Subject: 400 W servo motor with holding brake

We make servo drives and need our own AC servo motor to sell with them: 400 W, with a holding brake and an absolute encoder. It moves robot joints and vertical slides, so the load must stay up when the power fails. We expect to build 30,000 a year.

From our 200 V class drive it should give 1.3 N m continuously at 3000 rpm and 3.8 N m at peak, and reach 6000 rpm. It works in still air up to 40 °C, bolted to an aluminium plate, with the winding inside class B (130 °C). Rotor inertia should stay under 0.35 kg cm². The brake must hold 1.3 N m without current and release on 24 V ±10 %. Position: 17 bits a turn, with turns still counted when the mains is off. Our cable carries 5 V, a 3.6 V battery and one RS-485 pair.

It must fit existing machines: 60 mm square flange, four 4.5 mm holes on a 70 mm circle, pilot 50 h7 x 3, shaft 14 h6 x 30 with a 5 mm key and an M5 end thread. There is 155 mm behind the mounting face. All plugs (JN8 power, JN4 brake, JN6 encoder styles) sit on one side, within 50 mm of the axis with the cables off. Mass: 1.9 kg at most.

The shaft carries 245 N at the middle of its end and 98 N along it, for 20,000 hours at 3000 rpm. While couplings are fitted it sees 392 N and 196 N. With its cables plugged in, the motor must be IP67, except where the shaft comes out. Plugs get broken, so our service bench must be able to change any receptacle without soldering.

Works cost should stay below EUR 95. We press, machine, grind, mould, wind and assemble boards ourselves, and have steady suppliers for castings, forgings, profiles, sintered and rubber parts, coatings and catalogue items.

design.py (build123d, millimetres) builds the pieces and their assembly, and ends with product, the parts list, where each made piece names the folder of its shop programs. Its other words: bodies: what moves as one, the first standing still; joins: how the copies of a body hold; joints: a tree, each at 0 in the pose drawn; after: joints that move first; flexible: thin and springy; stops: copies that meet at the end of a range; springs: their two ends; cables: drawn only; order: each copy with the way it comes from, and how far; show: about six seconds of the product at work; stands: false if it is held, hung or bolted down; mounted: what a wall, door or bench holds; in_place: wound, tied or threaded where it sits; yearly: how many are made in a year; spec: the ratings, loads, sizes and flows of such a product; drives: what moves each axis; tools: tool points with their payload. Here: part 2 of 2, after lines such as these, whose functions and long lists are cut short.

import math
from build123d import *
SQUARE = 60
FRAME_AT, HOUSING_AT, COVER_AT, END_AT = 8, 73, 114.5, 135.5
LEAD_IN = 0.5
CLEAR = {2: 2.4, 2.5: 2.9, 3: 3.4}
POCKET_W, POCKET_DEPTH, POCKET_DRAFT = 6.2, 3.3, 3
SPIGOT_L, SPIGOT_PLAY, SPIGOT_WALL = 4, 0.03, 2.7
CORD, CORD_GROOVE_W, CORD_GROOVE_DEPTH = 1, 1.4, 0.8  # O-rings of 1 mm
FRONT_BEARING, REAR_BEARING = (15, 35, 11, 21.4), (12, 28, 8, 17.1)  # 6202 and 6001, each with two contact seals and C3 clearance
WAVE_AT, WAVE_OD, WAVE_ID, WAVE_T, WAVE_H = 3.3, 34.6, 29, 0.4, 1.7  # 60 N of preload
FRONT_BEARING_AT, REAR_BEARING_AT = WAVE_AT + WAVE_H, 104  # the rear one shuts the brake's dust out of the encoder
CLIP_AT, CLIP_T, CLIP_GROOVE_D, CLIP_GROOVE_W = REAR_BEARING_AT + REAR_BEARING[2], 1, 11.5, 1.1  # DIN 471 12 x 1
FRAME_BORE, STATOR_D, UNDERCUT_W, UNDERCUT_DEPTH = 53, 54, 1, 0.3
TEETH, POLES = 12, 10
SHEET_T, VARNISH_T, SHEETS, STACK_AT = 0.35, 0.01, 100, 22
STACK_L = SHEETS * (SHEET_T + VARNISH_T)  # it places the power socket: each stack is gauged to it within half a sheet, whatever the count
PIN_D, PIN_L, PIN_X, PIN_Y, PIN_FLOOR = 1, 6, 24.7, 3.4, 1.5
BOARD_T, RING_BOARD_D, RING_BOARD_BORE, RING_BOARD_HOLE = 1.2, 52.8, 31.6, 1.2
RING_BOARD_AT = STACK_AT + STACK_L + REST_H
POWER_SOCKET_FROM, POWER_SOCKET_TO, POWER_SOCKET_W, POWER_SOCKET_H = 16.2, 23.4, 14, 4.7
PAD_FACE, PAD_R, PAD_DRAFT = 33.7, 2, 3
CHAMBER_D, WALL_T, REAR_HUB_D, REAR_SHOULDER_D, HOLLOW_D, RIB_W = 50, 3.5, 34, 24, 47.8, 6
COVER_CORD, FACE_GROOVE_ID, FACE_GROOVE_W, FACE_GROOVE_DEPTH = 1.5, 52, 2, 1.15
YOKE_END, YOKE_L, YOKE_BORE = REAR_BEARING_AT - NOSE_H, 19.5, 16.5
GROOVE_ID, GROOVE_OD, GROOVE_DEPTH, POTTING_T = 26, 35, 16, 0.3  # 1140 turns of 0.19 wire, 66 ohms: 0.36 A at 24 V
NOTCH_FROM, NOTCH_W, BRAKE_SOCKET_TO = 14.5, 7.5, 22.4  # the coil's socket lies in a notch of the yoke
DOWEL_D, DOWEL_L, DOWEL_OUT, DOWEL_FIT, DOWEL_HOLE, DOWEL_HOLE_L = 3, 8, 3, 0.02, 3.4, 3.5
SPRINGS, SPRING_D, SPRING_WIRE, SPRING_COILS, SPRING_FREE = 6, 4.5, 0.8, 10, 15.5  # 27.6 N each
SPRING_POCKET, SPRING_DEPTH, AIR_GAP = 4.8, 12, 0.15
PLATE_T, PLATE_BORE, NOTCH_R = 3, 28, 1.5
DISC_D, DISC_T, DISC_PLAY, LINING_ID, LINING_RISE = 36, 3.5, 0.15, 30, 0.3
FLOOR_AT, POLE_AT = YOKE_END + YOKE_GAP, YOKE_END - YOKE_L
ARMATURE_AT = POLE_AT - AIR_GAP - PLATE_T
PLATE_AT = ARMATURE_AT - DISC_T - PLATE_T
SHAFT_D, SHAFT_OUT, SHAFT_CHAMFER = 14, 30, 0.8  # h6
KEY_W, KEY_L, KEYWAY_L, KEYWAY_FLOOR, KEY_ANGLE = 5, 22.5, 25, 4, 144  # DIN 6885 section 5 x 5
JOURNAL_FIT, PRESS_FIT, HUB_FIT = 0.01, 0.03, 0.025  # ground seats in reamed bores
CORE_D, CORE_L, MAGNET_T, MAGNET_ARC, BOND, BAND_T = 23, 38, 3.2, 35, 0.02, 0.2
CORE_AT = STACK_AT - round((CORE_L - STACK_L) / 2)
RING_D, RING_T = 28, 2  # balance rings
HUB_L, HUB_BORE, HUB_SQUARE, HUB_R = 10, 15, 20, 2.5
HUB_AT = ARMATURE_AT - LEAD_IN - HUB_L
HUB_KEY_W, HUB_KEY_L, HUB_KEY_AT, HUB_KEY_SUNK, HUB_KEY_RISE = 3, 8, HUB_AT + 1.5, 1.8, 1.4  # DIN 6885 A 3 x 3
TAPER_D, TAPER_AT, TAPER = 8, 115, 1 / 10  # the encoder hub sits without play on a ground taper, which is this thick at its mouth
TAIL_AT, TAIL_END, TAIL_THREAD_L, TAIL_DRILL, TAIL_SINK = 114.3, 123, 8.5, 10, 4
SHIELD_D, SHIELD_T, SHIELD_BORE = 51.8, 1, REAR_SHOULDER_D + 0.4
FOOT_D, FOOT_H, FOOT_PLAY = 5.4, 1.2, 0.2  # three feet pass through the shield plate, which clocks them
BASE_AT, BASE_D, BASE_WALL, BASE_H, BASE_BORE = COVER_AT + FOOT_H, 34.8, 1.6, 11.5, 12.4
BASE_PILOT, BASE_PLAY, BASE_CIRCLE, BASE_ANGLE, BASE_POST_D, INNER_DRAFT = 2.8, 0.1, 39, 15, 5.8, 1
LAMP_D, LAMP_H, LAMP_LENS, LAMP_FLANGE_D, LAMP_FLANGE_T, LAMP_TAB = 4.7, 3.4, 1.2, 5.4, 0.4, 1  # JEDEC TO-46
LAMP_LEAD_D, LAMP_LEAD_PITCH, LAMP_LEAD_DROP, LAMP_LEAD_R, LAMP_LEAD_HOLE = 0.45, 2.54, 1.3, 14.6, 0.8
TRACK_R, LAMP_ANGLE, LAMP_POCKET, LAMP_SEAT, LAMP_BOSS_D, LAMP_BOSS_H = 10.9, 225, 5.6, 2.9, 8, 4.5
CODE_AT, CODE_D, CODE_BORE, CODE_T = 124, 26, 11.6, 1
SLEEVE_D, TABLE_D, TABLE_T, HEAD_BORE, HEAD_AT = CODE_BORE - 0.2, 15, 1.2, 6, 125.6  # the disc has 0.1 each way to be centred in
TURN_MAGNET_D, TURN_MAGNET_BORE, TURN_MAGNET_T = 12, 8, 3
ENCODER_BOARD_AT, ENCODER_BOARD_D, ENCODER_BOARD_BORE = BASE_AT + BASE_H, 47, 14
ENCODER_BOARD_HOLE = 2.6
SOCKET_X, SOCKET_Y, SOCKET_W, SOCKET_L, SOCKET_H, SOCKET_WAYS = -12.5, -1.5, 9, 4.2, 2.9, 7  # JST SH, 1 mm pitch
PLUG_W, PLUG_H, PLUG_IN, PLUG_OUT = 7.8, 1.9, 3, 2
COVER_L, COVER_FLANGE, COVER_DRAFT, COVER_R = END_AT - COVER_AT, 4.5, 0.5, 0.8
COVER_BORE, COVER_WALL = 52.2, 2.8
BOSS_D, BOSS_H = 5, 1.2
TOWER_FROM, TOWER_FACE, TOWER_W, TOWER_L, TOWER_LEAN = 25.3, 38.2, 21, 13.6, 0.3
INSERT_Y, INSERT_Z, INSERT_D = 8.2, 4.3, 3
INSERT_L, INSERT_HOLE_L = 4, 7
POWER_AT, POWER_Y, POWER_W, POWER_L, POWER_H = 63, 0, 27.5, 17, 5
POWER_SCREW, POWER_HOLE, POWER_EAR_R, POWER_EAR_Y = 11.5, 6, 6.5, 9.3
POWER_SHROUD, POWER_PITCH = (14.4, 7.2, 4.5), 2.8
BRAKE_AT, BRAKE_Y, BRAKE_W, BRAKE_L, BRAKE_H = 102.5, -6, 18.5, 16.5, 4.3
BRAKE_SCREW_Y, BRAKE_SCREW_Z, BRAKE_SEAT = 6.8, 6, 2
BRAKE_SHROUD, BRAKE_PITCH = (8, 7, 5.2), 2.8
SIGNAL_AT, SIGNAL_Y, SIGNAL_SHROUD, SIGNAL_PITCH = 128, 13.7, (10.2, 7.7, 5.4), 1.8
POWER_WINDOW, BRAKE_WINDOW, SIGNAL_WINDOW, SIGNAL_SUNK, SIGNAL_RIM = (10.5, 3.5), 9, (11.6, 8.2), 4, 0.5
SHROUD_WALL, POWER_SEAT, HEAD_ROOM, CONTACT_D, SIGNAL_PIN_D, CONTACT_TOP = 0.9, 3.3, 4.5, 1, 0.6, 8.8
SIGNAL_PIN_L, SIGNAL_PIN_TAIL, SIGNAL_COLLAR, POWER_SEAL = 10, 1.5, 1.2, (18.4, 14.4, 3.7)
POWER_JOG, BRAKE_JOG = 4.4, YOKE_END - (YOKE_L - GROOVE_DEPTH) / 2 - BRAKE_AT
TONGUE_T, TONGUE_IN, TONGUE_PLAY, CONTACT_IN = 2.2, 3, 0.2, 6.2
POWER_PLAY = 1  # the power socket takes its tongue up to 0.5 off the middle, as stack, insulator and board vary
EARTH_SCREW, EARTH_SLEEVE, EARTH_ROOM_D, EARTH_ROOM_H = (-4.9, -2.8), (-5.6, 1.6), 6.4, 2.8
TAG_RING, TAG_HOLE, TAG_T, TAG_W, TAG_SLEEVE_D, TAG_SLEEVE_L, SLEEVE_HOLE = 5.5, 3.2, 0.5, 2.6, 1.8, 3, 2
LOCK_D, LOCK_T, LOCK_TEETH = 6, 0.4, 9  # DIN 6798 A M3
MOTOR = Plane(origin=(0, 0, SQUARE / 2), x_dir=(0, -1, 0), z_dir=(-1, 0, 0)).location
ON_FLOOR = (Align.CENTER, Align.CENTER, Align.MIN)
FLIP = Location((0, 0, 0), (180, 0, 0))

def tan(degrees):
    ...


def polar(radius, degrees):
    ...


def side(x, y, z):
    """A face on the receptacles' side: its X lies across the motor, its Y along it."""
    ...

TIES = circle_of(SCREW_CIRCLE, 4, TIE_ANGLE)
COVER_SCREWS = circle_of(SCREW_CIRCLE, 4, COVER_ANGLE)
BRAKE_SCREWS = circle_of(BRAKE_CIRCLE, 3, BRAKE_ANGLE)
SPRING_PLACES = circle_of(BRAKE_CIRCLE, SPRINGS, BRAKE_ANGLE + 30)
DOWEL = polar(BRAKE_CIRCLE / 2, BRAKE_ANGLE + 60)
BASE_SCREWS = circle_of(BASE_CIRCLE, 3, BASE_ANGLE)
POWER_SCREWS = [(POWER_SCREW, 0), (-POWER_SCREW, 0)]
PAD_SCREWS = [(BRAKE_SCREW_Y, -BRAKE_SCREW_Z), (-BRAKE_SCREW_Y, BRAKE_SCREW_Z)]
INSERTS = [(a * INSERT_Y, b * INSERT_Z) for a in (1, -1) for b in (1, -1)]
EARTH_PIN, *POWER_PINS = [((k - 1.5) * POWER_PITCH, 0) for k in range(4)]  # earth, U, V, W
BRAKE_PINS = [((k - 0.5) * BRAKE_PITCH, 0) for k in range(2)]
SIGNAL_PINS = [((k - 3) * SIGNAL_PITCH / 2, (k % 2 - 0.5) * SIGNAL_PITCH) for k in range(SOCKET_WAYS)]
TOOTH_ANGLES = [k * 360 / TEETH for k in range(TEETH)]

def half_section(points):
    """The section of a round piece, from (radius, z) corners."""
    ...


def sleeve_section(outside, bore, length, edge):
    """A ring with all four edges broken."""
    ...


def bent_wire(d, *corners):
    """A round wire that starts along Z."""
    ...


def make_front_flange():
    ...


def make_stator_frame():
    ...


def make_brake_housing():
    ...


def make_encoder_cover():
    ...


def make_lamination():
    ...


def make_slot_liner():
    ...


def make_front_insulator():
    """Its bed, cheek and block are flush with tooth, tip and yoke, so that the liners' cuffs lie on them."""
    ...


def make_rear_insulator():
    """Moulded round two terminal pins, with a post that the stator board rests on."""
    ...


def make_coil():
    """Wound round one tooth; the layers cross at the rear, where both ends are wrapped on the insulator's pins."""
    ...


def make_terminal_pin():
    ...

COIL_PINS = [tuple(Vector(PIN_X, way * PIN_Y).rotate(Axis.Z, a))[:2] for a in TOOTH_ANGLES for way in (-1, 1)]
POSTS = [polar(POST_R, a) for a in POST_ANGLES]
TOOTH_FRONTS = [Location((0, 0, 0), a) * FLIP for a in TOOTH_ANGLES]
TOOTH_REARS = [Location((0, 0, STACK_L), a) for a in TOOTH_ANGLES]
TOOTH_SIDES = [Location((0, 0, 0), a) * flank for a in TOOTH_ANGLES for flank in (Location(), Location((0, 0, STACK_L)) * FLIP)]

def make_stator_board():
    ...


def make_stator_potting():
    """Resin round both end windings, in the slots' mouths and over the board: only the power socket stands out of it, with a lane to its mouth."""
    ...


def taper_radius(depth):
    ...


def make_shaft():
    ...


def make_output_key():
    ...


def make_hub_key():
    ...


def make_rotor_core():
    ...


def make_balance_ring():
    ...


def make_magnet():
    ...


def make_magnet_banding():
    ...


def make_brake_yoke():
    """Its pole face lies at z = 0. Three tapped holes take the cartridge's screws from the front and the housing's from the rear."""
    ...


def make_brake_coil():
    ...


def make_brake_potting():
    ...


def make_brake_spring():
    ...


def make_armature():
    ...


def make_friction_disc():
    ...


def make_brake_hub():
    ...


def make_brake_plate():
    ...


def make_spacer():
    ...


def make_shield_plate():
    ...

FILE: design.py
def make_encoder_base():
    """The lamp's flange drops onto a ledge, its tab into a notch and its leads into a channel."""
    lamp, reach, pilot = Location(polar(TRACK_R, LAMP_ANGLE), LAMP_ANGLE), LAMP_LEAD_R - TRACK_R, (REAR_SHOULDER_D - BASE_PLAY) / 2
    channel = LAMP_SEAT - LAMP_LEAD_DROP - LAMP_LEAD_D
    with BuildPart() as base:
        with BuildSketch() as plan:
            Circle(BASE_D / 2)
            with Locations(*BASE_SCREWS):
                Circle(BASE_POST_D / 2)
            fillet([v for v in plan.vertices() if abs(math.hypot(v.X, v.Y) - BASE_D / 2) < 0.01 and abs(v.Y) > 0.01], 1)
        extrude(amount=BASE_H, taper=INNER_DRAFT)
        with BuildSketch(Plane.XY.offset(BASE_WALL)):
            Circle(BASE_D / 2 - BASE_WALL - 0.2)
        extrude(amount=BASE_H - BASE_WALL, taper=-INNER_DRAFT, mode=Mode.SUBTRACT)
        with BuildSketch(Plane.XY.offset(BASE_WALL)):
            with Locations(lamp):
                Circle(LAMP_BOSS_D / 2)
                Rectangle(reach + 1.5, LAMP_BOSS_D, align=(Align.MIN, Align.CENTER))
        extrude(amount=LAMP_BOSS_H - BASE_WALL, taper=INNER_DRAFT)
        with BuildSketch(Plane.XY.offset(LAMP_SEAT)):
            with Locations(lamp * Location((0, 0), 135)):
                Circle(LAMP_POCKET / 2)
                Rectangle(LAMP_BOSS_D / 2 + 0.5, LAMP_TAB + 0.4, align=(Align.MIN, Align.CENTER))
        extrude(amount=LAMP_BOSS_H, mode=Mode.SUBTRACT)
        with BuildSketch(Plane.XY.offset(channel)):
            with Locations(lamp * Location((reach / 2, 0))):
                Rectangle(reach + 1.2, LAMP_LEAD_PITCH + 1)
        extrude(amount=LAMP_BOSS_H, taper=-INNER_DRAFT, mode=Mode.SUBTRACT)
        revolve(half_section([(pilot - BASE_WALL, 0), (pilot - BASE_WALL, -BASE_PILOT), (pilot - 0.3, -BASE_PILOT), (pilot, 0.3 - BASE_PILOT), (pilot, 0)]), Axis.Z)
        Hole(BASE_BORE / 2)
        with Locations(*BASE_SCREWS):
            Cylinder(FOOT_D / 2, FOOT_H, align=(Align.CENTER, Align.CENTER, Align.MAX))
            Hole(CLEAR[2] / 2, FOOT_H)
            Cone(CLEAR[2] / 2, CLEAR[2] / 2 + BASE_H * tan(INNER_DRAFT), BASE_H, align=ON_FLOOR, mode=Mode.SUBTRACT)
    return base.part


def encoder_hub_outline():
    """(radius, z) corners of the outside, from the taper's mouth rearward. The disc lies on the table's front, which is turned with the taper."""
    table, neck = CODE_AT + CODE_T - TAPER_AT, TURN_MAGNET_BORE / 2 - 0.05
    end = table + TABLE_T + TURN_MAGNET_T
    return [(SLEEVE_D / 2 - 0.3, 0), (SLEEVE_D / 2, 0.3), (SLEEVE_D / 2, table), (TABLE_D / 2, table), (TABLE_D / 2, table + TABLE_T), (neck, table + TABLE_T), (neck, end - 0.3), (neck - 0.3, end)]


def encoder_hub_bore():
    """(radius, z) corners of the taper, from its mouth to its floor, which stays clear of the shaft's end."""
    return [(TAPER_D / 2 + 0.3, 0), (taper_radius(TAPER_AT + 0.3), 0.3), (taper_radius(TAIL_END + LEAD_IN), TAIL_END + LEAD_IN - TAPER_AT)]


def make_encoder_hub():
    outline, bore = encoder_hub_outline(), encoder_hub_bore()
    floor, head, end = bore[-1][1], HEAD_AT - TAPER_AT, outline[-1][1]
    with BuildPart() as hub:
        revolve(half_section([*outline, (HEAD_BORE / 2, end), (HEAD_BORE / 2, head), (CLEAR[3] / 2, head), (CLEAR[3] / 2, floor), *bore[::-1]]), Axis.Z)
    return hub.part


def make_code_disc():
    with BuildPart() as disc:
        with BuildSketch():
            Circle(CODE_D / 2)
            Circle(CODE_BORE / 2, mode=Mode.SUBTRACT)
        extrude(amount=CODE_T)
    return disc.part


def make_turn_magnet():
    with BuildPart() as magnet:
        Cylinder(TURN_MAGNET_D / 2, TURN_MAGNET_T, align=ON_FLOOR)
        Hole(TURN_MAGNET_BORE / 2)
        fillet(magnet.edges().filter_by(GeomType.CIRCLE), 0.2)
    return magnet.part


def make_lamp():
    """Lensed infrared diode; its two leads leave the underside, and are formed out along X and up through the board."""
    reach, top, lens = LAMP_LEAD_R - TRACK_R, BASE_H + BOARD_T + 0.6 - LAMP_SEAT, LAMP_D / 2 - 0.4
    with BuildPart() as lamp:
        Cylinder(LAMP_D / 2, LAMP_H, align=ON_FLOOR)
        Cylinder(LAMP_FLANGE_D / 2, LAMP_FLANGE_T, align=ON_FLOOR)
        with Locations(Location((0, 0), 135)):
            Box(LAMP_FLANGE_D / 2 + LAMP_TAB, LAMP_TAB, LAMP_FLANGE_T, align=(Align.MIN, Align.CENTER, Align.MIN))
        with BuildSketch(Plane.XZ):
            with BuildLine():
                TangentArc((0, LAMP_H + LAMP_LENS), (lens, LAMP_H), tangent=(1, 0))
                Polyline((lens, LAMP_H), (0, LAMP_H), (0, LAMP_H + LAMP_LENS))
            make_face()
        revolve(axis=Axis.Z)
        for y in (LAMP_LEAD_PITCH / 2, -LAMP_LEAD_PITCH / 2):
            add(bent_wire(LAMP_LEAD_D, (0, y, LAMP_FLANGE_T), (0, y, -LAMP_LEAD_DROP), (reach, y, -LAMP_LEAD_DROP), (reach, y, top)))
    return lamp.part


LAMP_LEADS = [tuple(Vector(LAMP_LEAD_R, way * LAMP_LEAD_PITCH / 2).rotate(Axis.Z, LAMP_ANGLE))[:2] for way in (1, -1)]


def make_encoder_board():
    with BuildPart() as board:
        with BuildSketch():
            Circle(ENCODER_BOARD_D / 2)
            Circle(ENCODER_BOARD_BORE / 2, mode=Mode.SUBTRACT)
            with Locations(*BASE_SCREWS):
                Circle(ENCODER_BOARD_HOLE / 2, mode=Mode.SUBTRACT)
            with Locations(*LAMP_LEADS):
                Circle(LAMP_LEAD_HOLE / 2, mode=Mode.SUBTRACT)
        extrude(amount=BOARD_T)
    return board.part


def plug_tongue(tight=0):
    """What the socket takes of the plug, with the rib that keys it."""
    with BuildPart() as tongue:
        with Locations((0, 0, SOCKET_H / 2)):
            Box(PLUG_W + tight, PLUG_IN, PLUG_H, align=(Align.CENTER, Align.MAX, Align.CENTER))
            with Locations((PLUG_W / 2 - 1, 0, 0)):
                Box(0.6, PLUG_IN, PLUG_H / 2 + 0.25, align=(Align.CENTER, Align.MAX, Align.MIN))
    return tongue.part


def make_board_socket():
    with BuildPart() as socket:
        Box(SOCKET_W, SOCKET_L, SOCKET_H, align=(Align.CENTER, Align.MAX, Align.MIN))
        add(plug_tongue(), mode=Mode.SUBTRACT)
    return socket.part


def make_board_plug():
    with BuildPart() as plug:
        with Locations((0, 0, SOCKET_H / 2)):
            Box(PLUG_W + 0.2, PLUG_OUT, SOCKET_H - 0.2, align=(Align.CENTER, Align.MIN, Align.CENTER))
        add(plug_tongue(PRESS_FIT))
    return plug.part


# ---- Receptacles: each stands on z = 0 with X across the motor


def shroud(size, foot):
    """The collar round the pins, standing at that height, with a rounded root for the plug's seal."""
    w, l, h = size
    with BuildPart() as collar:
        with BuildSketch(Plane.XY.offset(foot)):
            RectangleRounded(w, l, 0.6)
        extrude(amount=h)
        with BuildSketch(Plane.XY.offset(foot)):
            RectangleRounded(w + 1.2, l + 0.8, 1.8)
        extrude(amount=h / 3)
        with BuildSketch(Plane.XY.offset(foot)):
            Rectangle(w - 2 * SHROUD_WALL, l - 2 * SHROUD_WALL)
        extrude(amount=h, mode=Mode.SUBTRACT)
    return collar.part


POWER_MOUTH, BRAKE_MOUTH = POWER_SOCKET_TO - SQUARE / 2, BRAKE_SOCKET_TO - PAD_FACE


def cranked_contact(step, upper, lower, end):
    """A pin that steps aside within the receptacle's base, between two heights, and runs on to its end."""
    with BuildPart() as pin:
        add(bent_wire(CONTACT_D, (0, 0, CONTACT_TOP), (0, 0, upper), (*step, lower), (*step, end)))
        fillet(pin.faces().filter_by(Plane.XY).edges(), 0.4 * CONTACT_D)
    return pin.part


def make_power_contact():
    return cranked_contact((0, POWER_JOG), POWER_H / 2, POWER_H / 2, POWER_MOUTH - CONTACT_IN)


def make_earth_contact():
    return cranked_contact((EARTH_SLEEVE[0] - EARTH_PIN[0], EARTH_SLEEVE[1]), EARTH_ROOM_H + CONTACT_D, EARTH_ROOM_H + CONTACT_D, LOCK_T - TAG_SLEEVE_L)


def make_brake_contact():
    return cranked_contact((0, BRAKE_JOG), BRAKE_H - 1, 1, BRAKE_MOUTH - CONTACT_IN)


def tongue(pins, pitch, jog, mouth, play=0):
    """The plug under a receptacle, which sheathes its contacts as far as into the socket."""
    with BuildPart() as plug:
        with BuildSketch():
            with Locations(((pins[0][0] + pins[-1][0]) / 2, jog)):
                RectangleRounded(len(pins) * pitch + play, TONGUE_T + play, 0.6)
        extrude(amount=mouth - TONGUE_IN)
        chamfer(plug.edges().group_by(Axis.Z)[0], 0.3)
    return plug.part


def socket_mouth(pins, pitch, jog, mouth, play=TONGUE_PLAY):
    with BuildPart() as room:
        add(tongue(pins, pitch, jog, mouth - TONGUE_PLAY, play))
        with Locations(*[(x, jog, mouth - CONTACT_IN - LEAD_IN) for x, _ in pins]):
            Cylinder(CONTACT_D / 2, CONTACT_IN, align=ON_FLOOR)
    return room.part


def make_power_socket():
    """Drawn in its receptacle's directions; three legs stand in the stator board."""
    board = RING_BOARD_AT + BOARD_T - POWER_AT
    with BuildPart() as socket:
        with Locations((0, board, POWER_MOUTH)):
            Box(POWER_SOCKET_W, POWER_SOCKET_H, POWER_SOCKET_TO - POWER_SOCKET_FROM, align=(Align.CENTER, Align.MIN, Align.MAX))
        with Locations(*[Location((y - POWER_Y, board, x - SQUARE / 2), (90, 0, 0)) for x, y in POSTS]):
            Cylinder(PIN_D / 2, BOARD_T, align=ON_FLOOR)
        add(socket_mouth(POWER_PINS, POWER_PITCH, POWER_JOG, POWER_MOUTH, POWER_PLAY), mode=Mode.SUBTRACT)
    return socket.part


def make_brake_socket():
    """Drawn in its receptacle's directions; it closes the yoke's notch behind the coil."""
    with BuildPart() as socket:
        with Locations((0, BRAKE_JOG, BRAKE_MOUTH)):
            Box(NOTCH_W, YOKE_L - GROOVE_DEPTH, BRAKE_SOCKET_TO - NOTCH_FROM, align=(Align.CENTER, Align.CENTER, Align.MAX))
        fillet(socket.edges().filter_by(Axis.Y).group_by(Axis.Z)[0], LEAD_IN)
        add(socket_mouth(BRAKE_PINS, BRAKE_PITCH, BRAKE_JOG, BRAKE_MOUTH), mode=Mode.SUBTRACT)
    return socket.part


def tag_face(more=0):
    """The earth tag from its screw to its sleeve."""
    with BuildSketch() as face:
        SlotArc(Edge.make_line(EARTH_SCREW, EARTH_SLEEVE), TAG_W + 2 * more)
        with Locations(EARTH_SCREW):
            Circle(TAG_RING / 2)
    return face.sketch


def seal_outline(more=0):
    w, l, r = POWER_SEAL
    with BuildSketch() as outline:
        RectangleRounded(w + 2 * more, l + 2 * more, r + more)
    return outline.sketch


def make_power_seal():
    path = seal_outline().wire()
    with BuildPart() as seal:
        with BuildSketch(Plane(path @ 0, z_dir=path % 0)):
            Circle(CORD / 2)
        sweep(path=path)
    return seal.part


def make_power_receptacle():
    with BuildPart() as body:
        with BuildSketch():
            RectangleRounded(POWER_W, POWER_L, 2)
            with GridLocations(2 * POWER_EAR_Y, 0, 2, 1):
                Circle(POWER_EAR_R)
        extrude(amount=POWER_H)
        chamfer(body.edges().group_by(Axis.Z)[-1], 0.3)
        add(shroud(POWER_SHROUD, POWER_H))
        with Locations((0, 0, POWER_H)):
            with Locations(*POWER_SCREWS):
                CounterBoreHole(CLEAR[2] / 2, HEAD_ROOM / 2, POWER_H - POWER_SEAT)
            with GridLocations(2 * POWER_SCREW, 2 * POWER_HOLE, 2, 2):
                Hole(2 / 2, 4)
            with GridLocations(0, POWER_SHROUD[1] + 3, 1, 2):
                Box(POWER_SHROUD[0], 1, 2, mode=Mode.SUBTRACT)
        extrude(seal_outline(CORD_GROOVE_W / 2) - seal_outline(-CORD_GROOVE_W / 2), amount=CORD_GROOVE_DEPTH, mode=Mode.SUBTRACT)
        extrude(tag_face(0.3), amount=LOCK_T + TAG_T + 0.3, mode=Mode.SUBTRACT)
        with Locations(EARTH_SCREW):
            Cylinder(EARTH_ROOM_D / 2, EARTH_ROOM_H, align=ON_FLOOR, mode=Mode.SUBTRACT)
        add(tongue(POWER_PINS, POWER_PITCH, POWER_JOG, POWER_MOUTH))
        with Locations(*POWER_PINS):
            add(make_power_contact(), mode=Mode.SUBTRACT)
        with Locations(EARTH_PIN):
            add(make_earth_contact(), mode=Mode.SUBTRACT)
    return body.part


def make_brake_receptacle():
    with BuildPart() as body:
        with BuildSketch():
            RectangleRounded(BRAKE_W, BRAKE_L, PAD_R - 0.5)
        extrude(amount=BRAKE_H)
        chamfer(body.edges().group_by(Axis.Z)[-1], 0.3)
        with BuildSketch(Plane.XY.offset(BRAKE_SEAT)):
            with Locations(*[(x + math.copysign(1, x), y + math.copysign(1, y)) for x, y in PAD_SCREWS]):
                RectangleRounded(HEAD_ROOM + 2, HEAD_ROOM + 2, HEAD_ROOM / 2)
        extrude(amount=BRAKE_H, mode=Mode.SUBTRACT)
        add(shroud(BRAKE_SHROUD, BRAKE_H))
        with Locations((0, 0, BRAKE_H)):
            with Locations(*PAD_SCREWS):
                Hole(CLEAR[2] / 2)
            with Locations(*[(x, -y) for x, y in PAD_SCREWS]):
                Hole(2 / 2, 3.5)
            with GridLocations(0, BRAKE_SHROUD[1] + 2.6, 1, 2):
                Box(BRAKE_SHROUD[0] - 2, 0.8, 1.6, mode=Mode.SUBTRACT)
        with BuildSketch():
            Circle(BRAKE_WINDOW / 2 + 0.5 + CORD_GROOVE_W)
            Circle(BRAKE_WINDOW / 2 + 0.5, mode=Mode.SUBTRACT)
        extrude(amount=CORD_GROOVE_DEPTH, mode=Mode.SUBTRACT)
        add(tongue(BRAKE_PINS, BRAKE_PITCH, BRAKE_JOG, BRAKE_MOUTH))
        with Locations(*BRAKE_PINS):
            add(make_brake_contact(), mode=Mode.SUBTRACT)
    return body.part


def make_encoder_receptacle():
    w, l = SIGNAL_WINDOW
    with BuildPart() as body:
        with BuildSketch():
            RectangleRounded(w - 0.2, l - 0.2, 2)
        extrude(amount=SIGNAL_SUNK, dir=(0, 0, -1), taper=COVER_DRAFT)
        with BuildSketch():
            RectangleRounded(w + 2 * SIGNAL_RIM, l + 2 * SIGNAL_RIM, 2.5)
        extrude(amount=SIGNAL_RIM)
        add(shroud((*SIGNAL_SHROUD[:2], SIGNAL_SHROUD[2] - SIGNAL_RIM), SIGNAL_RIM))
        with Locations(*SIGNAL_PINS):
            add(make_encoder_contact(), mode=Mode.SUBTRACT)
    return body.part


def make_encoder_contact():
    """A collar anchors it in the receptacle's base."""
    with BuildPart() as pin:
        with Locations((0, 0, -SIGNAL_SUNK - SIGNAL_PIN_TAIL)):
            Cylinder(SIGNAL_PIN_D / 2, SIGNAL_PIN_L, align=ON_FLOOR)
        fillet(pin.edges().sort_by(Axis.Z)[-1], 0.4 * SIGNAL_PIN_D)
        with Locations((0, 0, -SIGNAL_SUNK / 2)):
            Cylinder(SIGNAL_COLLAR / 2, SIGNAL_COLLAR)
    return pin.part


# ---- Standard parts


def cap_screw(d, length):
    """ISO 4762"""
    head, key = {2: (3.8, 1.5), 3: (5.5, 2.5)}[d]
    with BuildPart() as screw:
        revolve(half_section([(0, -length), (0.38 * d, -length), (d / 2, 0.12 * d - length), (d / 2, 0), (head / 2, 0), (head / 2, 0.9 * d), (head / 2 - d / 12, d), (0, d)]), Axis.Z)
        with BuildSketch(Plane.XY.offset(d)):
            RegularPolygon(key / 2, 6, major_radius=False)
        extrude(amount=-0.55 * d, mode=Mode.SUBTRACT)
    return screw.part


def pan_screw(d, length):
    """ISO 7045"""
    head, high = {2: (4, 1.6), 2.5: (5, 2.1)}[d]
    with BuildPart() as screw:
        revolve(half_section([(0, -length), (0.38 * d, -length), (d / 2, 0.12 * d - length), (d / 2, 0), (head / 2, 0), (head / 2, high), (0, high)]), Axis.Z)
        fillet(screw.edges().sort_by(Axis.Z)[-1], 0.55 * high)
        with Locations((0, 0, high)):
            for turn in (0, 90):
                Box(head / 2, head / 8, 1.2 * high, rotation=(0, 0, turn), mode=Mode.SUBTRACT)
    return screw.part


def inner_ring(size):
    bore, _, width, ring = size
    with BuildPart() as inner:
        revolve(sleeve_section(ring, bore, width, 0.3), Axis.Z)
    return inner.part


def outer_ring(size):
    """With its two rubber seals, which lie 0.3 under the faces."""
    bore, outside, width, ring = size
    a, b, c = ring / 2 + 0.05, (outside + bore - ring) / 2 + 0.3, outside / 2
    with BuildPart() as outer:
        revolve(half_section([(a, 0.3), (b, 0.3), (b, 0), (c - 0.3, 0), (c, 0.3), (c, width - 0.3), (c - 0.3, width), (b, width), (b, width - 0.3), (a, width - 0.3)]), Axis.Z)
    return outer.part


def make_wave_washer():
    wave, turns = (WAVE_H - WAVE_T) / 2, range(0, 360, 10)
    rims = [Edge.make_spline([(*polar(d / 2, a), wave + polar(wave, 3 * a)[0]) for a in turns], periodic=True) for d in (WAVE_ID, WAVE_OD)]
    with BuildPart() as washer:
        extrude(Face.make_surface_from_curves(*rims), amount=WAVE_T, dir=(0, 0, 1))
    return washer.part


def make_circlip():
    inner, back, lug, wide, gap, eye = CLIP_GROOVE_D / 2, 1.8, 3.3, 3.4, 3.3, 1.7
    across = (gap + wide) / 2
    with BuildPart() as clip:
        with BuildSketch() as flat:
            with Locations((0, 0.2 * back)):
                Circle(inner + 0.8 * back)
            with Locations((-across, -0.6 * inner), (across, -0.6 * inner)):
                Rectangle(wide, inner + lug, align=(Align.CENTER, Align.MAX))
            Circle(inner + lug, mode=Mode.INTERSECT)
            Circle(inner, mode=Mode.SUBTRACT)
            Rectangle(gap, inner + 2 * lug, align=(Align.CENTER, Align.MAX), mode=Mode.SUBTRACT)
            fillet(flat.vertices(), 0.15 * back)
            down = math.sqrt((inner + lug - eye) ** 2 - across**2)
            with Locations((-across, -down), (across, -down)):
                Circle(eye / 2, mode=Mode.SUBTRACT)
        extrude(amount=CLIP_T)
    return clip.part


def o_ring(bore, cord):
    with BuildPart() as ring:
        Torus((bore + cord) / 2, cord / 2)
    return ring.part


def make_insert():
    with BuildPart() as insert:
        Cylinder(INSERT_D / 2, INSERT_L, align=(Align.CENTER, Align.CENTER, Align.MAX))
        Hole(2 / 2)
    return insert.part


def make_earth_screw():
    """ISO 7380 M3 x 4"""
    d, length, head, high, key = 3, 4, 5.7, 1.65, 2
    with BuildPart() as screw:
        with BuildSketch(Plane.XZ):
            with BuildLine():
                Polyline((0.2 * head, high), (0, high), (0, -length), (0.38 * d, -length), (d / 2, 0.12 * d - length), (d / 2, 0), (head / 2, 0), (head / 2, 0.15 * high))
                RadiusArc((head / 2, 0.15 * high), (0.2 * head, high), -0.55 * head)
            make_face()
        revolve(axis=Axis.Z)
        with BuildSketch(Plane.XY.offset(high)):
            RegularPolygon(key / 2, 6, major_radius=False)
        extrude(amount=-0.65 * high, mode=Mode.SUBTRACT)
    return screw.part


def make_dowel():
    """ISO 2338"""
    with BuildPart() as dowel:
        Cylinder(DOWEL_D / 2, DOWEL_L, align=ON_FLOOR)
        chamfer(dowel.edges().filter_by(GeomType.CIRCLE), 0.3)
    return dowel.part


def make_earth_tag():
    with BuildPart() as tag:
        extrude(tag_face(), amount=TAG_T)
        with Locations(EARTH_SLEEVE):
            Cylinder(TAG_SLEEVE_D / 2, TAG_SLEEVE_L, align=(Align.CENTER, Align.CENTER, Align.MAX))
            Hole(CONTACT_D / 2)
        with Locations(EARTH_SCREW):
            Hole(TAG_HOLE / 2)
    return tag.part


def make_lock_washer():
    with BuildPart() as washer:
        with BuildSketch():
            Circle(LOCK_D / 2)
            Circle(TAG_HOLE / 2, mode=Mode.SUBTRACT)
            with PolarLocations(LOCK_D / 2, LOCK_TEETH):
                Rectangle(LOCK_D / 4, LOCK_T, mode=Mode.SUBTRACT)
        extrude(amount=LOCK_T)
    return washer.part


# ---- Places


def at(depth, place=(0, 0), turn=0):
    return MOTOR * Location((*place, depth), turn)


def rotor_at(depth, turn=0):
    return at(depth, turn=KEY_ANGLE + turn)


def point(x, y, depth):
    return list((MOTOR * Location((x, y, depth))).position)


def heading(x, y, z):
    return list((Vector(point(x, y, z)) - MOTOR.position).normalized())


POWER_FACE = MOTOR * side(SQUARE / 2, POWER_Y, POWER_AT).location
BRAKE_FACE = MOTOR * side(PAD_FACE, BRAKE_Y, BRAKE_AT).location
SIGNAL_FACE = MOTOR * side(TOWER_FACE, SIGNAL_Y, SIGNAL_AT).location
SOCKET_PLACE = at(ENCODER_BOARD_AT + BOARD_T, (SOCKET_X, SOCKET_Y))

if __name__ == "__main__":
    lamination, liner, coil, pin = make_lamination(), make_slot_liner(), make_coil(), make_terminal_pin()
    front_insulator, rear_insulator = make_front_insulator(), make_rear_insulator()
    magnet, ring, spring, spacer, insert = make_magnet(), make_balance_ring(), make_brake_spring(), make_spacer(), make_insert()
    flange_screw, tie_screw, brake_screw = cap_screw(3, 12), cap_screw(3, 50), cap_screw(3, 18)
    board_screw, power_screw, pad_screw, long_screw, short_screw = pan_screw(2, 20), pan_screw(2, 6), pan_screw(2, 5), pan_screw(2.5, 30), pan_screw(2.5, 10)
    power_pin, brake_pin, signal_pin = make_power_contact(), make_brake_contact(), make_encoder_contact()
    assembly = Compound(children=[
        at(0) * make_front_flange(),  # Front flange-1
        at(FRAME_AT) * make_stator_frame(),  # Stator frame-1
        at(HOUSING_AT) * make_brake_housing(),  # Brake housing-1
        at(COVER_AT) * make_encoder_cover(),  # Encoder cover-1
        *[at(POCKET_DEPTH, p) * FLIP * flange_screw for p in TIES],  # Flange screw
        *[at(COVER_AT, p) * tie_screw for p in TIES],  # Tie screw
        *[at(END_AT + BOSS_H, p) * long_screw for p in COVER_SCREWS[::2]],  # Long cover screw
        *[at(COVER_AT + COVER_FLANGE, p) * short_screw for p in COVER_SCREWS[1::2]],  # Short cover screw
        at(FRAME_AT + SPIGOT_L / 2) * o_ring(FRAME_BORE - 2 * CORD, CORD),  # Flange seal-1
        at(HOUSING_AT - SPIGOT_L / 2) * o_ring(STATOR_D - 2 * CORD, CORD),  # Housing seal-1
        at(COVER_AT - FACE_GROOVE_DEPTH / 2) * o_ring(FACE_GROOVE_ID, COVER_CORD),  # Cover seal-1
        *[at(STACK_AT + k * (SHEET_T + VARNISH_T), turn=a) * lamination for a in TOOTH_ANGLES for k in range(SHEETS)],  # Lamination
        *[at(STACK_AT) * place * liner for place in TOOTH_SIDES],  # Slot liner
        *[at(STACK_AT) * place * front_insulator for place in TOOTH_FRONTS],  # Front insulator
        *[at(STACK_AT) * place * rear_insulator for place in TOOTH_REARS],  # Rear insulator
        *[at(STACK_AT, turn=a) * coil for a in TOOTH_ANGLES],  # Coil
        *[at(STACK_AT + STACK_L + PIN_FLOOR, p) * pin for p in COIL_PINS],  # Terminal pin
        at(RING_BOARD_AT) * make_stator_board(),  # Stator board-1
        POWER_FACE * make_power_socket(),  # Power socket-1
        at(STACK_AT) * make_stator_potting(),  # Stator potting-1
        rotor_at(0) * make_shaft(),  # Shaft-1
        rotor_at(0) * side(KEYWAY_FLOOR, 0, -SHAFT_OUT).location * make_output_key(),  # Output key-1
        rotor_at(CORE_AT) * make_rotor_core(),  # Rotor core-1
        *[rotor_at(depth) * ring for depth in (CORE_AT - RING_T, CORE_AT + CORE_L)],  # Balance ring
        *[rotor_at(CORE_AT, k * 360 / POLES) * magnet for k in range(POLES)],  # Magnet
        rotor_at(CORE_AT) * make_magnet_banding(),  # Magnet banding-1
        at(WAVE_AT) * make_wave_washer(),  # Wave washer-1

        at(FRONT_BEARING_AT) * inner_ring(FRONT_BEARING),  # Front bearing inner-1
        at(FRONT_BEARING_AT) * outer_ring(FRONT_BEARING),  # Front bearing outer-1
        at(REAR_BEARING_AT) * inner_ring(REAR_BEARING),  # Rear bearing inner-1
        at(REAR_BEARING_AT) * outer_ring(REAR_BEARING),  # Rear bearing outer-1
        rotor_at(CLIP_AT) * make_circlip(),  # Circlip-1
        at(POLE_AT) * make_brake_yoke(),  # Brake yoke-1
        at(POLE_AT) * make_brake_coil(),  # Brake coil-1
        at(POLE_AT) * make_brake_potting(),  # Brake potting-1
        BRAKE_FACE * make_brake_socket(),  # Brake socket-1
        at(YOKE_END + DOWEL_OUT - DOWEL_L, DOWEL) * make_dowel(),  # Dowel-1
        *[at(POLE_AT - AIR_GAP, p) * spring for p in SPRING_PLACES],  # Brake spring
        at(ARMATURE_AT) * make_armature(),  # Armature-1
        rotor_at(ARMATURE_AT - DISC_T) * make_friction_disc(),  # Friction disc-1
        rotor_at(HUB_AT) * make_brake_hub(),  # Brake hub-1
        rotor_at(0) * side(HUB_BORE / 2 - HUB_KEY_SUNK, 0, HUB_KEY_AT + HUB_KEY_L / 2).location * make_hub_key(),  # Hub key-1
        at(PLATE_AT) * make_brake_plate(),  # Brake plate-1
        *[at(PLATE_AT + PLATE_T, p) * spacer for p in BRAKE_SCREWS],  # Spacer
        *[at(PLATE_AT, p) * FLIP * brake_screw for p in BRAKE_SCREWS],  # Brake screw
        at(COVER_AT) * make_shield_plate(),  # Shield plate-1
        *[at(COVER_AT + SHIELD_T, p) * brake_screw for p in BRAKE_SCREWS],  # Shield screw
        at(BASE_AT) * make_encoder_base(),  # Encoder base-1
        at(BASE_AT + LAMP_SEAT, polar(TRACK_R, LAMP_ANGLE), LAMP_ANGLE) * make_lamp(),  # Infrared LED-1
        rotor_at(TAPER_AT) * make_encoder_hub(),  # Encoder hub-1
        rotor_at(CODE_AT) * make_code_disc(),  # Code disc-1
        rotor_at(CODE_AT + CODE_T + TABLE_T) * make_turn_magnet(),  # Turn magnet-1
        rotor_at(HEAD_AT) * cap_screw(3, 10),  # End screw-1
        at(ENCODER_BOARD_AT) * make_encoder_board(),  # Encoder board-1
        *[at(ENCODER_BOARD_AT + BOARD_T, p) * board_screw for p in BASE_SCREWS],  # Board screw
        SOCKET_PLACE * make_board_socket(),  # Board socket-1
        SOCKET_PLACE * make_board_plug(),  # Board plug-1
        POWER_FACE * Location(EARTH_SCREW) * make_lock_washer(),  # Lock washer-1
        POWER_FACE * Location((0, 0, LOCK_T)) * make_earth_tag(),  # Earth tag-1
        POWER_FACE * Location((*EARTH_SCREW, LOCK_T + TAG_T)) * make_earth_screw(),  # Earth screw-1
        POWER_FACE * make_power_receptacle(),  # Power receptacle-1
        *[POWER_FACE * Location(p) * power_pin for p in POWER_PINS],  # Power contact
        POWER_FACE * Location(EARTH_PIN) * make_earth_contact(),  # Earth contact-1
        POWER_FACE * Location((0, 0, CORD_GROOVE_DEPTH / 2)) * make_power_seal(),  # Power seal-1
        *[POWER_FACE * Location((*p, POWER_SEAT)) * power_screw for p in POWER_SCREWS],  # Power receptacle screw
        BRAKE_FACE * make_brake_receptacle(),  # Brake receptacle-1
        *[BRAKE_FACE * Location(p) * brake_pin for p in BRAKE_PINS],  # Brake contact
        BRAKE_FACE * Location((0, 0, CORD_GROOVE_DEPTH / 2)) * o_ring(BRAKE_WINDOW + 1, CORD),  # Brake seal-1
        *[BRAKE_FACE * Location((*p, BRAKE_SEAT)) * pad_screw for p in PAD_SCREWS],  # Brake receptacle screw
        SIGNAL_FACE * make_encoder_receptacle(),  # Encoder receptacle-1
        *[SIGNAL_FACE * Location(p) * signal_pin for p in SIGNAL_PINS],  # Encoder contact
        *[SIGNAL_FACE * Location(p) * insert for p in INSERTS],  # Insert
    ])


def copies(name, count, first=1):
    return [f"{name}-{k}" for k in range(first, first + count)]


def made(name, material, finish, **more):
    return {name: {"folder": name.lower().replace(" ", "_"), "material": material, "finish": finish, **more}}


def put(names, way=(0, 0, 1), travel=20):
    """A step of assembly; the way is in the motor's own directions, from the rear if left out."""
    return {"put": [names] if isinstance(names, str) else names, "from": heading(*way), "travel": travel}


def wire(d, colour, *stations):
    return {"d": d, "finish": f"{colour} plastic", "through": [["case", point(*p), heading(*way)] for p, way in stations]}


def beside_coil(y):
    """Where a lead leaves the brake coil."""
    return math.sqrt((GROOVE_OD / 2 - POTTING_T) ** 2 - y**2), y


def tooth_steps(k):
    """One tooth is stacked, insulated and wound; the liners' flaps stand open until then, and are folded over the coil."""
    return [
        {"put": STACKS[k][:1]},
        *[put(sheet, travel=5) for sheet in STACKS[k][1:]],
        put(INSULATORS[k], FRONT, 8),
        put(f"@pinned insulator {k + 1}", travel=8),
        *[put(liner, (*polar(1, TOOTH_ANGLES[k] + way), 0), 8) for liner, way in zip(LINERS[2 * k:2 * k + 2], (90, -90))],
        {"put": [COILS[k]], "in_place": "wound"},
    ]


FRONT, SIDE, INWARD, KEY_WAY = (0, 0, -1), (1, 0, 0), (-1, 0, 0), (*polar(1, KEY_ANGLE), 0)
STACKS = [copies("Lamination", SHEETS, k * SHEETS + 1) for k in range(TEETH)]
COILS, LINERS, MAGNETS = copies("Coil", TEETH), copies("Slot liner", 2 * TEETH), copies("Magnet", POLES)
INSULATORS, PINS = copies("Front insulator", TEETH) + copies("Rear insulator", TEETH), copies("Terminal pin", 2 * TEETH)
POWER_UNIT = "plug-in power receptacle, 4 pins, 250 V 5 A, IP67, JN8 style"
BRAKE_UNIT = "plug-in brake receptacle, 2 pins, 24 V 1 A, IP67, JN4 style"
SIGNAL_UNIT = "encoder receptacle, 7 pins, 5 V, IP67, JN6 style"
SIGNAL_TAIL, PLUG_AT = TOWER_FACE - SIGNAL_SUNK - SIGNAL_PIN_TAIL, ENCODER_BOARD_AT + BOARD_T + SOCKET_H / 2
LEADS_AT = END_AT - COVER_WALL - 1.3  # the encoder's leads cross between the board's parts and the cover

product = {
    "name": "AC servo motor 400 W with brake and absolute encoder",
    "yearly": 30000,
    "pieces": {
        **made("Front flange", "aluminium A380", "aluminium"),
        **made("Stator frame", "aluminium 6063-T6", "matt anodised aluminium"),
        **made("Brake housing", "aluminium A380", "cast aluminium"),
        **made("Encoder cover", "PBT-GF30 V0", "black plastic"),
        **made("Shaft", "steel C45", "steel"),
        **made("Lamination", "electrical steel M270-35A", "steel"),
        **made("Slot liner", "PET", "white plastic"),
        **made("Front insulator", "PBT-GF30 V0", "black plastic"),
        **made("Rear insulator", "PBT-GF30 V0", "black plastic"),
        **made("Stator board", "FR4", "green"),
        **made("Rotor core", "free-cutting steel 11SMnPb30", "steel"),
        **made("Balance ring", "brass C360", "brass"),
        **made("Brake yoke", "sintered steel", "steel"),
        **made("Brake spring", "spring steel", "steel"),
        **made("Armature", "steel DC01", "blackened steel"),
        **made("Friction disc", "bakelite", "dark brown plastic"),  # brake lining of phenolic resin, aramid and mineral fill, friction on steel 0.35 at least
        **made("Brake hub", "sintered steel", "steel"),
        **made("Brake plate", "steel DC01", "blackened steel"),
        **made("Spacer", "free-cutting steel 11SMnPb30", "steel"),
        **made("Shield plate", "steel DC01", "zinc steel"),
        **made("Encoder base", "PPS-GF40", "black plastic"),
        **made("Encoder hub", "aluminium 6061-T6", "aluminium"),
        **made("Encoder board", "FR4", "green"),
        "Coil": {"bought": "enamelled copper winding wire 0.355, 120 turns", "material": "copper", "finish": "copper", "grams": 10.6},
        "Brake coil": {"bought": "self-bonding copper winding wire 0.19, class 155, 1140 turns, 24 V 8.7 W", "material": "copper", "finish": "copper", "grams": 28},
        "Stator potting": {"bought": "filled epoxy potting resin", "material": "epoxy resin", "finish": "#b9822f plastic", "grams": 27},
        "Brake potting": {"bought": "epoxy potting resin", "material": "epoxy resin", "finish": "#b9822f plastic", "grams": 1.8},
        "Terminal pin": {"bought": "tinned brass terminal pin 1 x 6", "material": "brass, tinned", "finish": "tinned", "grams": 0.04},
        "Magnet": {"bought": "neodymium arc magnet N48SH, R14.7 x R11.5 x 38, 35 degrees", "material": "neodymium magnet", "finish": "nickel", "grams": 7.3},
        "Magnet banding": {"bought": "glass fibre banding tape 0.2, resin-impregnated", "material": "glass fibre", "finish": "#d8d2a0 plastic", "grams": 1.3},
        "Front bearing inner": {"bought": "BEARING 6202"},
        "Front bearing outer": {"bought": "BEARING 6202", "finish": "blackened steel"},
        "Rear bearing inner": {"bought": "BEARING 6001"},
        "Rear bearing outer": {"bought": "BEARING 6001"},
        "Wave washer": {"bought": "wave spring washer for bearing 6202, 34.6 x 29 x 0.4, 60 N", "material": "spring steel", "finish": "bright steel", "grams": 0.88, "flexible": True},
        "Circlip": {"bought": "shaft circlip DIN 471 12 x 1, groove 11.5 x 1.1", "material": "spring steel", "finish": "blackened spring steel", "grams": 0.5},
        "Output key": {"bought": "parallel key DIN6885 AB 5 x 5 x 22.5, steel C45", "material": "steel C45", "finish": "steel", "grams": 4.3},
        "Hub key": {"bought": "parallel key DIN6885 A 3 x 3 x 8, steel C45", "material": "steel C45", "finish": "bright steel", "grams": 0.5},
        "Code disc": {"bought": "chromed glass code disc 26 x 11.6 x 1, nonius tracks of 256, 255 and 240 lines", "material": "glass", "finish": "chrome", "grams": 1.1},
        "Turn magnet": {"bought": "ring magnet 12 x 8 x 3, magnetised across, neodymium", "material": "neodymium magnet", "finish": "nickel", "grams": 1.4},
        "Infrared LED": {"bought": "infrared LED 850 nm 50 mA with collimating lens, TO-46", "material": "steel and glass", "finish": "gold", "grams": 0.3},
        "Board socket": {"bought": "board socket, JST SH pattern, 7 ways, side entry, 105 C", "material": "PA6", "finish": "white plastic", "grams": 0.15},
        "Board plug": {"bought": "keyed plug, JST SH pattern, 7 ways, 105 C", "material": "PA6", "finish": "white plastic", "grams": 0.1},
        "Power receptacle": {"bought": POWER_UNIT, "material": "PBT-GF30 V0", "finish": "black plastic", "grams": 3.8},
        "Power contact": {"bought": POWER_UNIT, "material": "brass", "finish": "gold", "grams": 0.17},
        "Earth contact": {"bought": POWER_UNIT, "material": "brass", "finish": "gold", "grams": 0.09},
        "Power socket": {"bought": "board socket, 3 ways, side entry, spring contacts floating 0.5 each way, 250 V 5 A", "material": "PBT-GF30 V0", "finish": "white plastic", "grams": 0.7},
        "Brake receptacle": {"bought": BRAKE_UNIT, "material": "PBT-GF30 V0", "finish": "black plastic", "grams": 2.2},
        "Brake contact": {"bought": BRAKE_UNIT, "material": "brass", "finish": "gold", "grams": 0.18},
        "Brake socket": {"bought": "wire socket, 2 ways, floating spring contacts, 24 V 1 A", "material": "PBT-GF30 V0", "finish": "white plastic", "grams": 0.3},
        "Encoder receptacle": {"bought": SIGNAL_UNIT, "material": "PBT-GF30 V0", "finish": "black plastic", "grams": 0.9},
        "Encoder contact": {"bought": SIGNAL_UNIT, "material": "brass", "finish": "gold", "grams": 0.02},
        "Earth tag": {"bought": "earth tag M3 with spring sleeve for a 1 mm pin", "material": "brass, tinned", "finish": "tinned", "grams": 0.14},
        "Lock washer": {"bought": "serrated lock washer M3, DIN 6798 A, 3.2 x 6 x 0.4", "material": "zinc steel", "finish": "zinc steel", "grams": 0.06},
        "Insert": {"bought": "INSERT M2x4"},
        "Flange seal": {"bought": "ORING 51x1"},
        "Housing seal": {"bought": "ORING 52x1"},
        "Cover seal": {"bought": "ORING 52x1.5"},
        "Power seal": {"bought": "oblong sealing ring for the power receptacle, cord 1 mm", "material": "rubber NBR", "finish": "black rubber", "grams": 0.06},
        "Brake seal": {"bought": "ORING 10x1"},
        "Flange screw": {"bought": "ISO4762 M3x12", "finish": "blackened steel"},
        "Tie screw": {"bought": "ISO4762 M3x50", "finish": "blackened steel"},
        "Brake screw": {"bought": "ISO4762 M3x18"},
        "Shield screw": {"bought": "ISO4762 M3x18"},
        "Dowel": {"bought": "ISO2338 3x8"},
        "End screw": {"bought": "ISO4762 M3x10", "finish": "stainless steel"},
        "Board screw": {"bought": "ISO7045 M2x20"},
        "Power receptacle screw": {"bought": "ISO7045 M2x6", "finish": "nickel"},
        "Brake receptacle screw": {"bought": "ISO7045 M2x5", "finish": "nickel"},
        "Earth screw": {"bought": "ISO7380 M3x4", "finish": "zinc steel"},
        "Long cover screw": {"bought": "ISO7045 M2.5x30", "finish": "blackened steel"},
        "Short cover screw": {"bought": "ISO7045 M2.5x10", "finish": "blackened steel"},
    },
    "bodies": {
        "case": ["Front flange-1"],
        # The friction disc turns with the hub, but floats along it by the air gap
        "rotor": ["Shaft-1", "Output key-1", "Rotor core-1", *copies("Balance ring", 2), *MAGNETS, "Magnet banding-1", "Front bearing inner-1", "Rear bearing inner-1", "Circlip-1",
                  "Hub key-1", "Brake hub-1", "Friction disc-1", "Encoder hub-1", "Code disc-1", "Turn magnet-1", "End screw-1"],
        "armature": ["Armature-1"],
    },
    # Every screw but the earth screw is set with thread locker.
    "joins": [
        *[[a, b, "glue"] for stack in STACKS for a, b in zip(stack, stack[1:])],  # by the sheet's bonding varnish
        *[[sheet, "Stator frame-1", "glue"] for stack in STACKS for sheet in stack[3::8]],  # the frame is shrunk on hot over a film of epoxy, and draws the twelve teeth together
        *[[name, "Stator potting-1", "glue"] for name in (*INSULATORS, *COILS, *LINERS, "Stator board-1")],
        *[[COILS[k % TEETH], name, "tie"] for k, name in enumerate(INSULATORS)],
        *[[INSULATORS[TEETH + k // 2], name, "overmould"] for k, name in enumerate(PINS)],
        *[[name, COILS[k // 2], "solder"] for k, name in enumerate(PINS)],
        *[[name, "Stator board-1", "solder"] for name in (*PINS, "Power socket-1")],
        ["Stator potting-1", "Stator frame-1", "glue"],
        *[[name, "Shaft-1", "press"] for name in ("Rotor core-1", *copies("Balance ring", 2), "Front bearing inner-1", "Rear bearing inner-1", "Brake hub-1", "Output key-1", "Hub key-1")],
        *[[name, "Rotor core-1", "glue"] for name in MAGNETS + copies("Balance ring", 2)],
        *[["Magnet banding-1", name, "glue"] for name in MAGNETS],
        ["Circlip-1", "Shaft-1", "snap"],
        ["Brake coil-1", "Brake potting-1", "glue"],
        ["Brake potting-1", "Brake yoke-1", "glue"],
        ["Brake socket-1", "Brake yoke-1", "glue"],
        ["Dowel-1", "Brake yoke-1", "press"],
        ["Code disc-1", "Encoder hub-1", "glue"],
        ["Turn magnet-1", "Encoder hub-1", "glue"],
        ["Infrared LED-1", "Encoder base-1", "glue"],
        ["Infrared LED-1", "Encoder board-1", "solder"],
        ["Board socket-1", "Encoder board-1", "solder"],
        ["Board plug-1", "Board socket-1", "press"],  # held by its friction lock, and pulled out by hand
        ["Encoder receptacle-1", "Encoder cover-1", "glue"],
        *[[name, "Encoder cover-1", "press"] for name in copies("Insert", 4)],  # knurled, and set with heat
    ],
    "joints": [
        {"name": "shaft", "type": "hinge", "on": "case", "moves": "rotor", "at": point(0, 0, FRONT_BEARING_AT), "axis": heading(*FRONT), "after": {"brake": AIR_GAP}},
        {"name": "brake", "type": "slide", "on": "case", "moves": "armature", "at": point(0, 0, POLE_AT - AIR_GAP), "axis": heading(0, 0, 1), "range": [0, AIR_GAP]},
    ],
    "stops": [
        {"joint": "brake", "at": 0, "between": ["Armature-1", "Friction disc-1"]},
        {"joint": "brake", "at": AIR_GAP, "between": ["Armature-1", "Brake yoke-1"]},
    ],
    "springs": [{"copy": name, "from": ["case", point(*p, POLE_AT + SPRING_DEPTH)], "to": ["armature", point(*p, POLE_AT - AIR_GAP)]} for name, p in zip(copies("Brake spring", SPRINGS), SPRING_PLACES)],
    # With the magnets at 100 C: 1.3 N m at 2.4 A and 3000 rpm, 3.8 N m at 7.2 A. Near 6000 rpm the drive weakens the field.
    # The winding reaches about 120 C (class B: 130) on the rated plate, black anodised, in still air of 40 C; the drive's thermal model guards it.
    "drives": [{"joint": "shaft", "by": ["Coil-1", "Magnet-1"], "rated": 1.3, "peak": 3.8, "speed": 6000 * 6, "brake": True}],
    "tools": [{"on": "Shaft-1", "at": point(0, 0, -SHAFT_OUT / 2), "payload_kg": 25}],
    # Motor: the drive in the cabinet (200 to 240 V mains, behind its breaker) gives about 114 V three-phase, 2.4 A, and for seconds 10.2 A at the crest; it trips on overload.
    #   The power receptacle plugs into the socket on the stator board, which joins the twelve coils in star.
    #   Its fourth contact plugs into the earth tag, which a screw of its own holds on a bare spot of the frame. Core, flange and housing lie on the frame's bare bore and end faces.
    # Brake: 24 V, 0.36 A from the drive's brake relay, with its suppressor in the cabinet; brake receptacle, socket in the yoke, two 0.14 mm2 leads, brake coil.
    # Encoder: 5 V, 0.15 A from the drive, 3.6 V from the battery on its cable, one RS-485 pair and the screen; encoder receptacle, seven leads, plug, encoder board.
    #   The board regulates the LED, and reads the code disc, the turn magnet, the battery's voltage and its own temperature. The battery feeds only the controller and the turn sensors.
    # Stop: the cabinet's button opens the drive's safe-torque-off inputs and the brake relay; the springs then close the brake.
    "cables": [
        *[wire(0.9, "yellow", ((*beside_coil(BRAKE_Y + y), POLE_AT + GROOVE_DEPTH / 3), SIDE), ((BRAKE_SOCKET_TO - 2, BRAKE_Y + y, POLE_AT + GROOVE_DEPTH), (0, 0, 1))) for y, _ in BRAKE_PINS],
        *[wire(0.6, colour, ((SIGNAL_TAIL, SIGNAL_Y + y, SIGNAL_AT + z), INWARD), ((ENCODER_BOARD_D / 2, SIGNAL_Y + y, LEADS_AT), INWARD), ((SOCKET_X + 7, SIGNAL_Y + 1.5 + y, LEADS_AT), INWARD),
               ((SOCKET_X + 3 - k, SOCKET_Y + PLUG_OUT, PLUG_AT), (0, -1, 0)))
          for k, (colour, (y, z)) in enumerate(zip(("red", "black", "blue", "violet", "orange", "brown", "grey"), SIGNAL_PINS))],
    ],
    "order": [
        # The insulators are moulded round their pins
        *[{"group": f"pinned insulator {k + 1}", "steps": [{"put": [name]}, put(PINS[2 * k:2 * k + 2], travel=5)]} for k, name in enumerate(INSULATORS[TEETH:])],
        *[{"group": f"tooth {k + 1}", "steps": tooth_steps(k)} for k in range(TEETH)],
        {"group": "ring board", "steps": [{"put": ["Stator board-1"]}, put("Power socket-1", travel=8)]},
        # The wound teeth are set round a mandrel, tongue in groove; it later clocks the socket to the frame's window
        {"group": "stator", "steps": [{"put": ["@tooth 1"]}, *[put(f"@tooth {k + 1}", travel=55) for k in range(1, TEETH)], put("@ring board", travel=8)]},
        {"group": "rotor", "steps": [
            {"put": ["Shaft-1"]},
            put("Balance ring-1", travel=110),
            put("Rotor core-1", travel=110),
            put("Balance ring-2", travel=70),
            *[put(name, (*polar(1, KEY_ANGLE + MAGNET_ARC / 2 + k * 360 / POLES), 0), 10) for k, name in enumerate(MAGNETS)],
            {"put": ["Magnet banding-1"], "in_place": "wound"},
            put("Hub key-1", KEY_WAY, 10),
            put("Brake hub-1", travel=55),
            put(["Front bearing inner-1", "Front bearing outer-1"], FRONT, 50),
        ]},
        {"group": "flange", "steps": [{"put": ["Front flange-1"]}, put("Flange seal-1"), put("Wave washer-1")]},
        {"group": "brake", "steps": [
            {"put": ["Brake yoke-1"]},
            put("Dowel-1"),
            put("Brake socket-1", SIDE, 15),
            put("Brake coil-1", FRONT),
            {"put": ["Brake potting-1"], "in_place": "poured"},
            put(copies("Brake spring", SPRINGS), FRONT),
            put(copies("Spacer", 3), FRONT),
            put("Armature-1", FRONT),
            put("Friction disc-1", FRONT),  # centred on a square mandrel until the springs hold it
            put("Brake plate-1", FRONT),
            put(copies("Brake screw", 3), FRONT, 25),  # they take 3 mm of thread while the springs are still free; gap, torque and release are then tested
        ]},
        {"group": "housing", "steps": [
            {"put": ["Brake housing-1"]},
            put("Housing seal-1", FRONT),
            put(["Rear bearing inner-1", "Rear bearing outer-1"], FRONT, 50),
            put("@brake", FRONT, 45),
            put("Shield plate-1"),
            put(copies("Shield screw", 3), travel=25),  # they draw the yoke's nose onto the bearing's outer ring
            put("Brake seal-1", SIDE, 10),
            put(["Brake receptacle-1", *copies("Brake contact", 2)], SIDE, 25),
            put(copies("Brake receptacle screw", 2), SIDE, 15),
        ]},
        # The hub turns on a master taper while the disc is pushed until its tracks run true within 0.003 under a microscope; ultraviolet light then cures the glue
        {"group": "code wheel", "steps": [{"put": ["Encoder hub-1"]}, put("Code disc-1", FRONT), put("Turn magnet-1")]},
        {"group": "board", "steps": [{"put": ["Encoder board-1"]}, put("Board socket-1")]},
        {"group": "cover", "steps": [{"put": ["Encoder cover-1"]}, put(copies("Insert", 4), SIDE, 10), put(["Encoder receptacle-1", *copies("Encoder contact", SOCKET_WAYS)], SIDE, 15)]},
        {"put": ["Stator frame-1"]},
        put("@stator", travel=65),
        {"put": ["Stator potting-1"], "in_place": "poured"},  # under vacuum, with plugs in the socket and the frame's holes
        put("Lock washer-1", SIDE, 10),
        put("Earth tag-1", SIDE, 10),
        put("Earth screw-1", SIDE, 10),
        put("Power seal-1", SIDE, 10),
        put(["Power receptacle-1", *copies("Power contact", 3), "Earth contact-1"], SIDE),
        put(copies("Power receptacle screw", 2), SIDE, 15),
        put("@rotor", FRONT, 125),  # a fixture keeps it off the stator until the rear bearing is in
        put("@flange", FRONT, 50),
        put(copies("Flange screw", 4), FRONT),
        put("@housing", travel=60),  # pressed on by the bearing's inner ring, while the shaft is turned until its hub enters the friction disc
        put(copies("Tie screw", 4), travel=55),
        put("Circlip-1"),
        put("Encoder base-1"),
        put("Infrared LED-1"),
        put("@code wheel"),
        put("End screw-1"),
        put("@board"),
        put(copies("Board screw", 3)),  # the board is shifted to the strongest signals first, and the lamp's leads are soldered after
        put("Board plug-1", (0, 1, 0), 10),  # direct current then draws the rotor to phase U, and the encoder stores this angle as its zero
        put("Cover seal-1"),
        put("@cover", travel=30),
        put(copies("Long cover screw", 2) + copies("Short cover screw", 2), travel=35),
        put("Output key-1", KEY_WAY, 10),
    ],
    "show": [
        {"move": {"brake": AIR_GAP}, "seconds": 0.4},
        {"move": {"shaft": 720}, "seconds": 2.6},
        {"move": {"shaft": 540}, "seconds": 0.9},
        {"move": {"shaft": 0}, "seconds": 1.8},
        {"move": {"brake": 0}, "seconds": 0.4},
    ],
    "stands": False,
    "mounted": ["Front flange-1"],
    "spec": {
        "size": [END_AT + SHAFT_OUT, None, SQUARE],
        "grams": 1700,
        "mates": [["Front flange-1", "PCD 70"], ["Shaft-1", "M5"]],
        "volts": 200, "watts": 400, "ip": 67,  # 400 W at the shaft; IP67 but for the shaft's passage and unmated contacts
        # The shaft's limits while it is fitted; running, they are 245 N and 98 N
        "loads": [{"on": "Shaft-1", "newtons": 392, "way": [0, 0, -1], "at": point(0, 0, -SHAFT_OUT / 2)}, {"on": "Shaft-1", "newtons": 196, "way": [-1, 0, 0], "at": point(0, 0, -SHAFT_OUT)},
                  {"joint": "shaft", "newton_metres": 3.8}],
    },
}
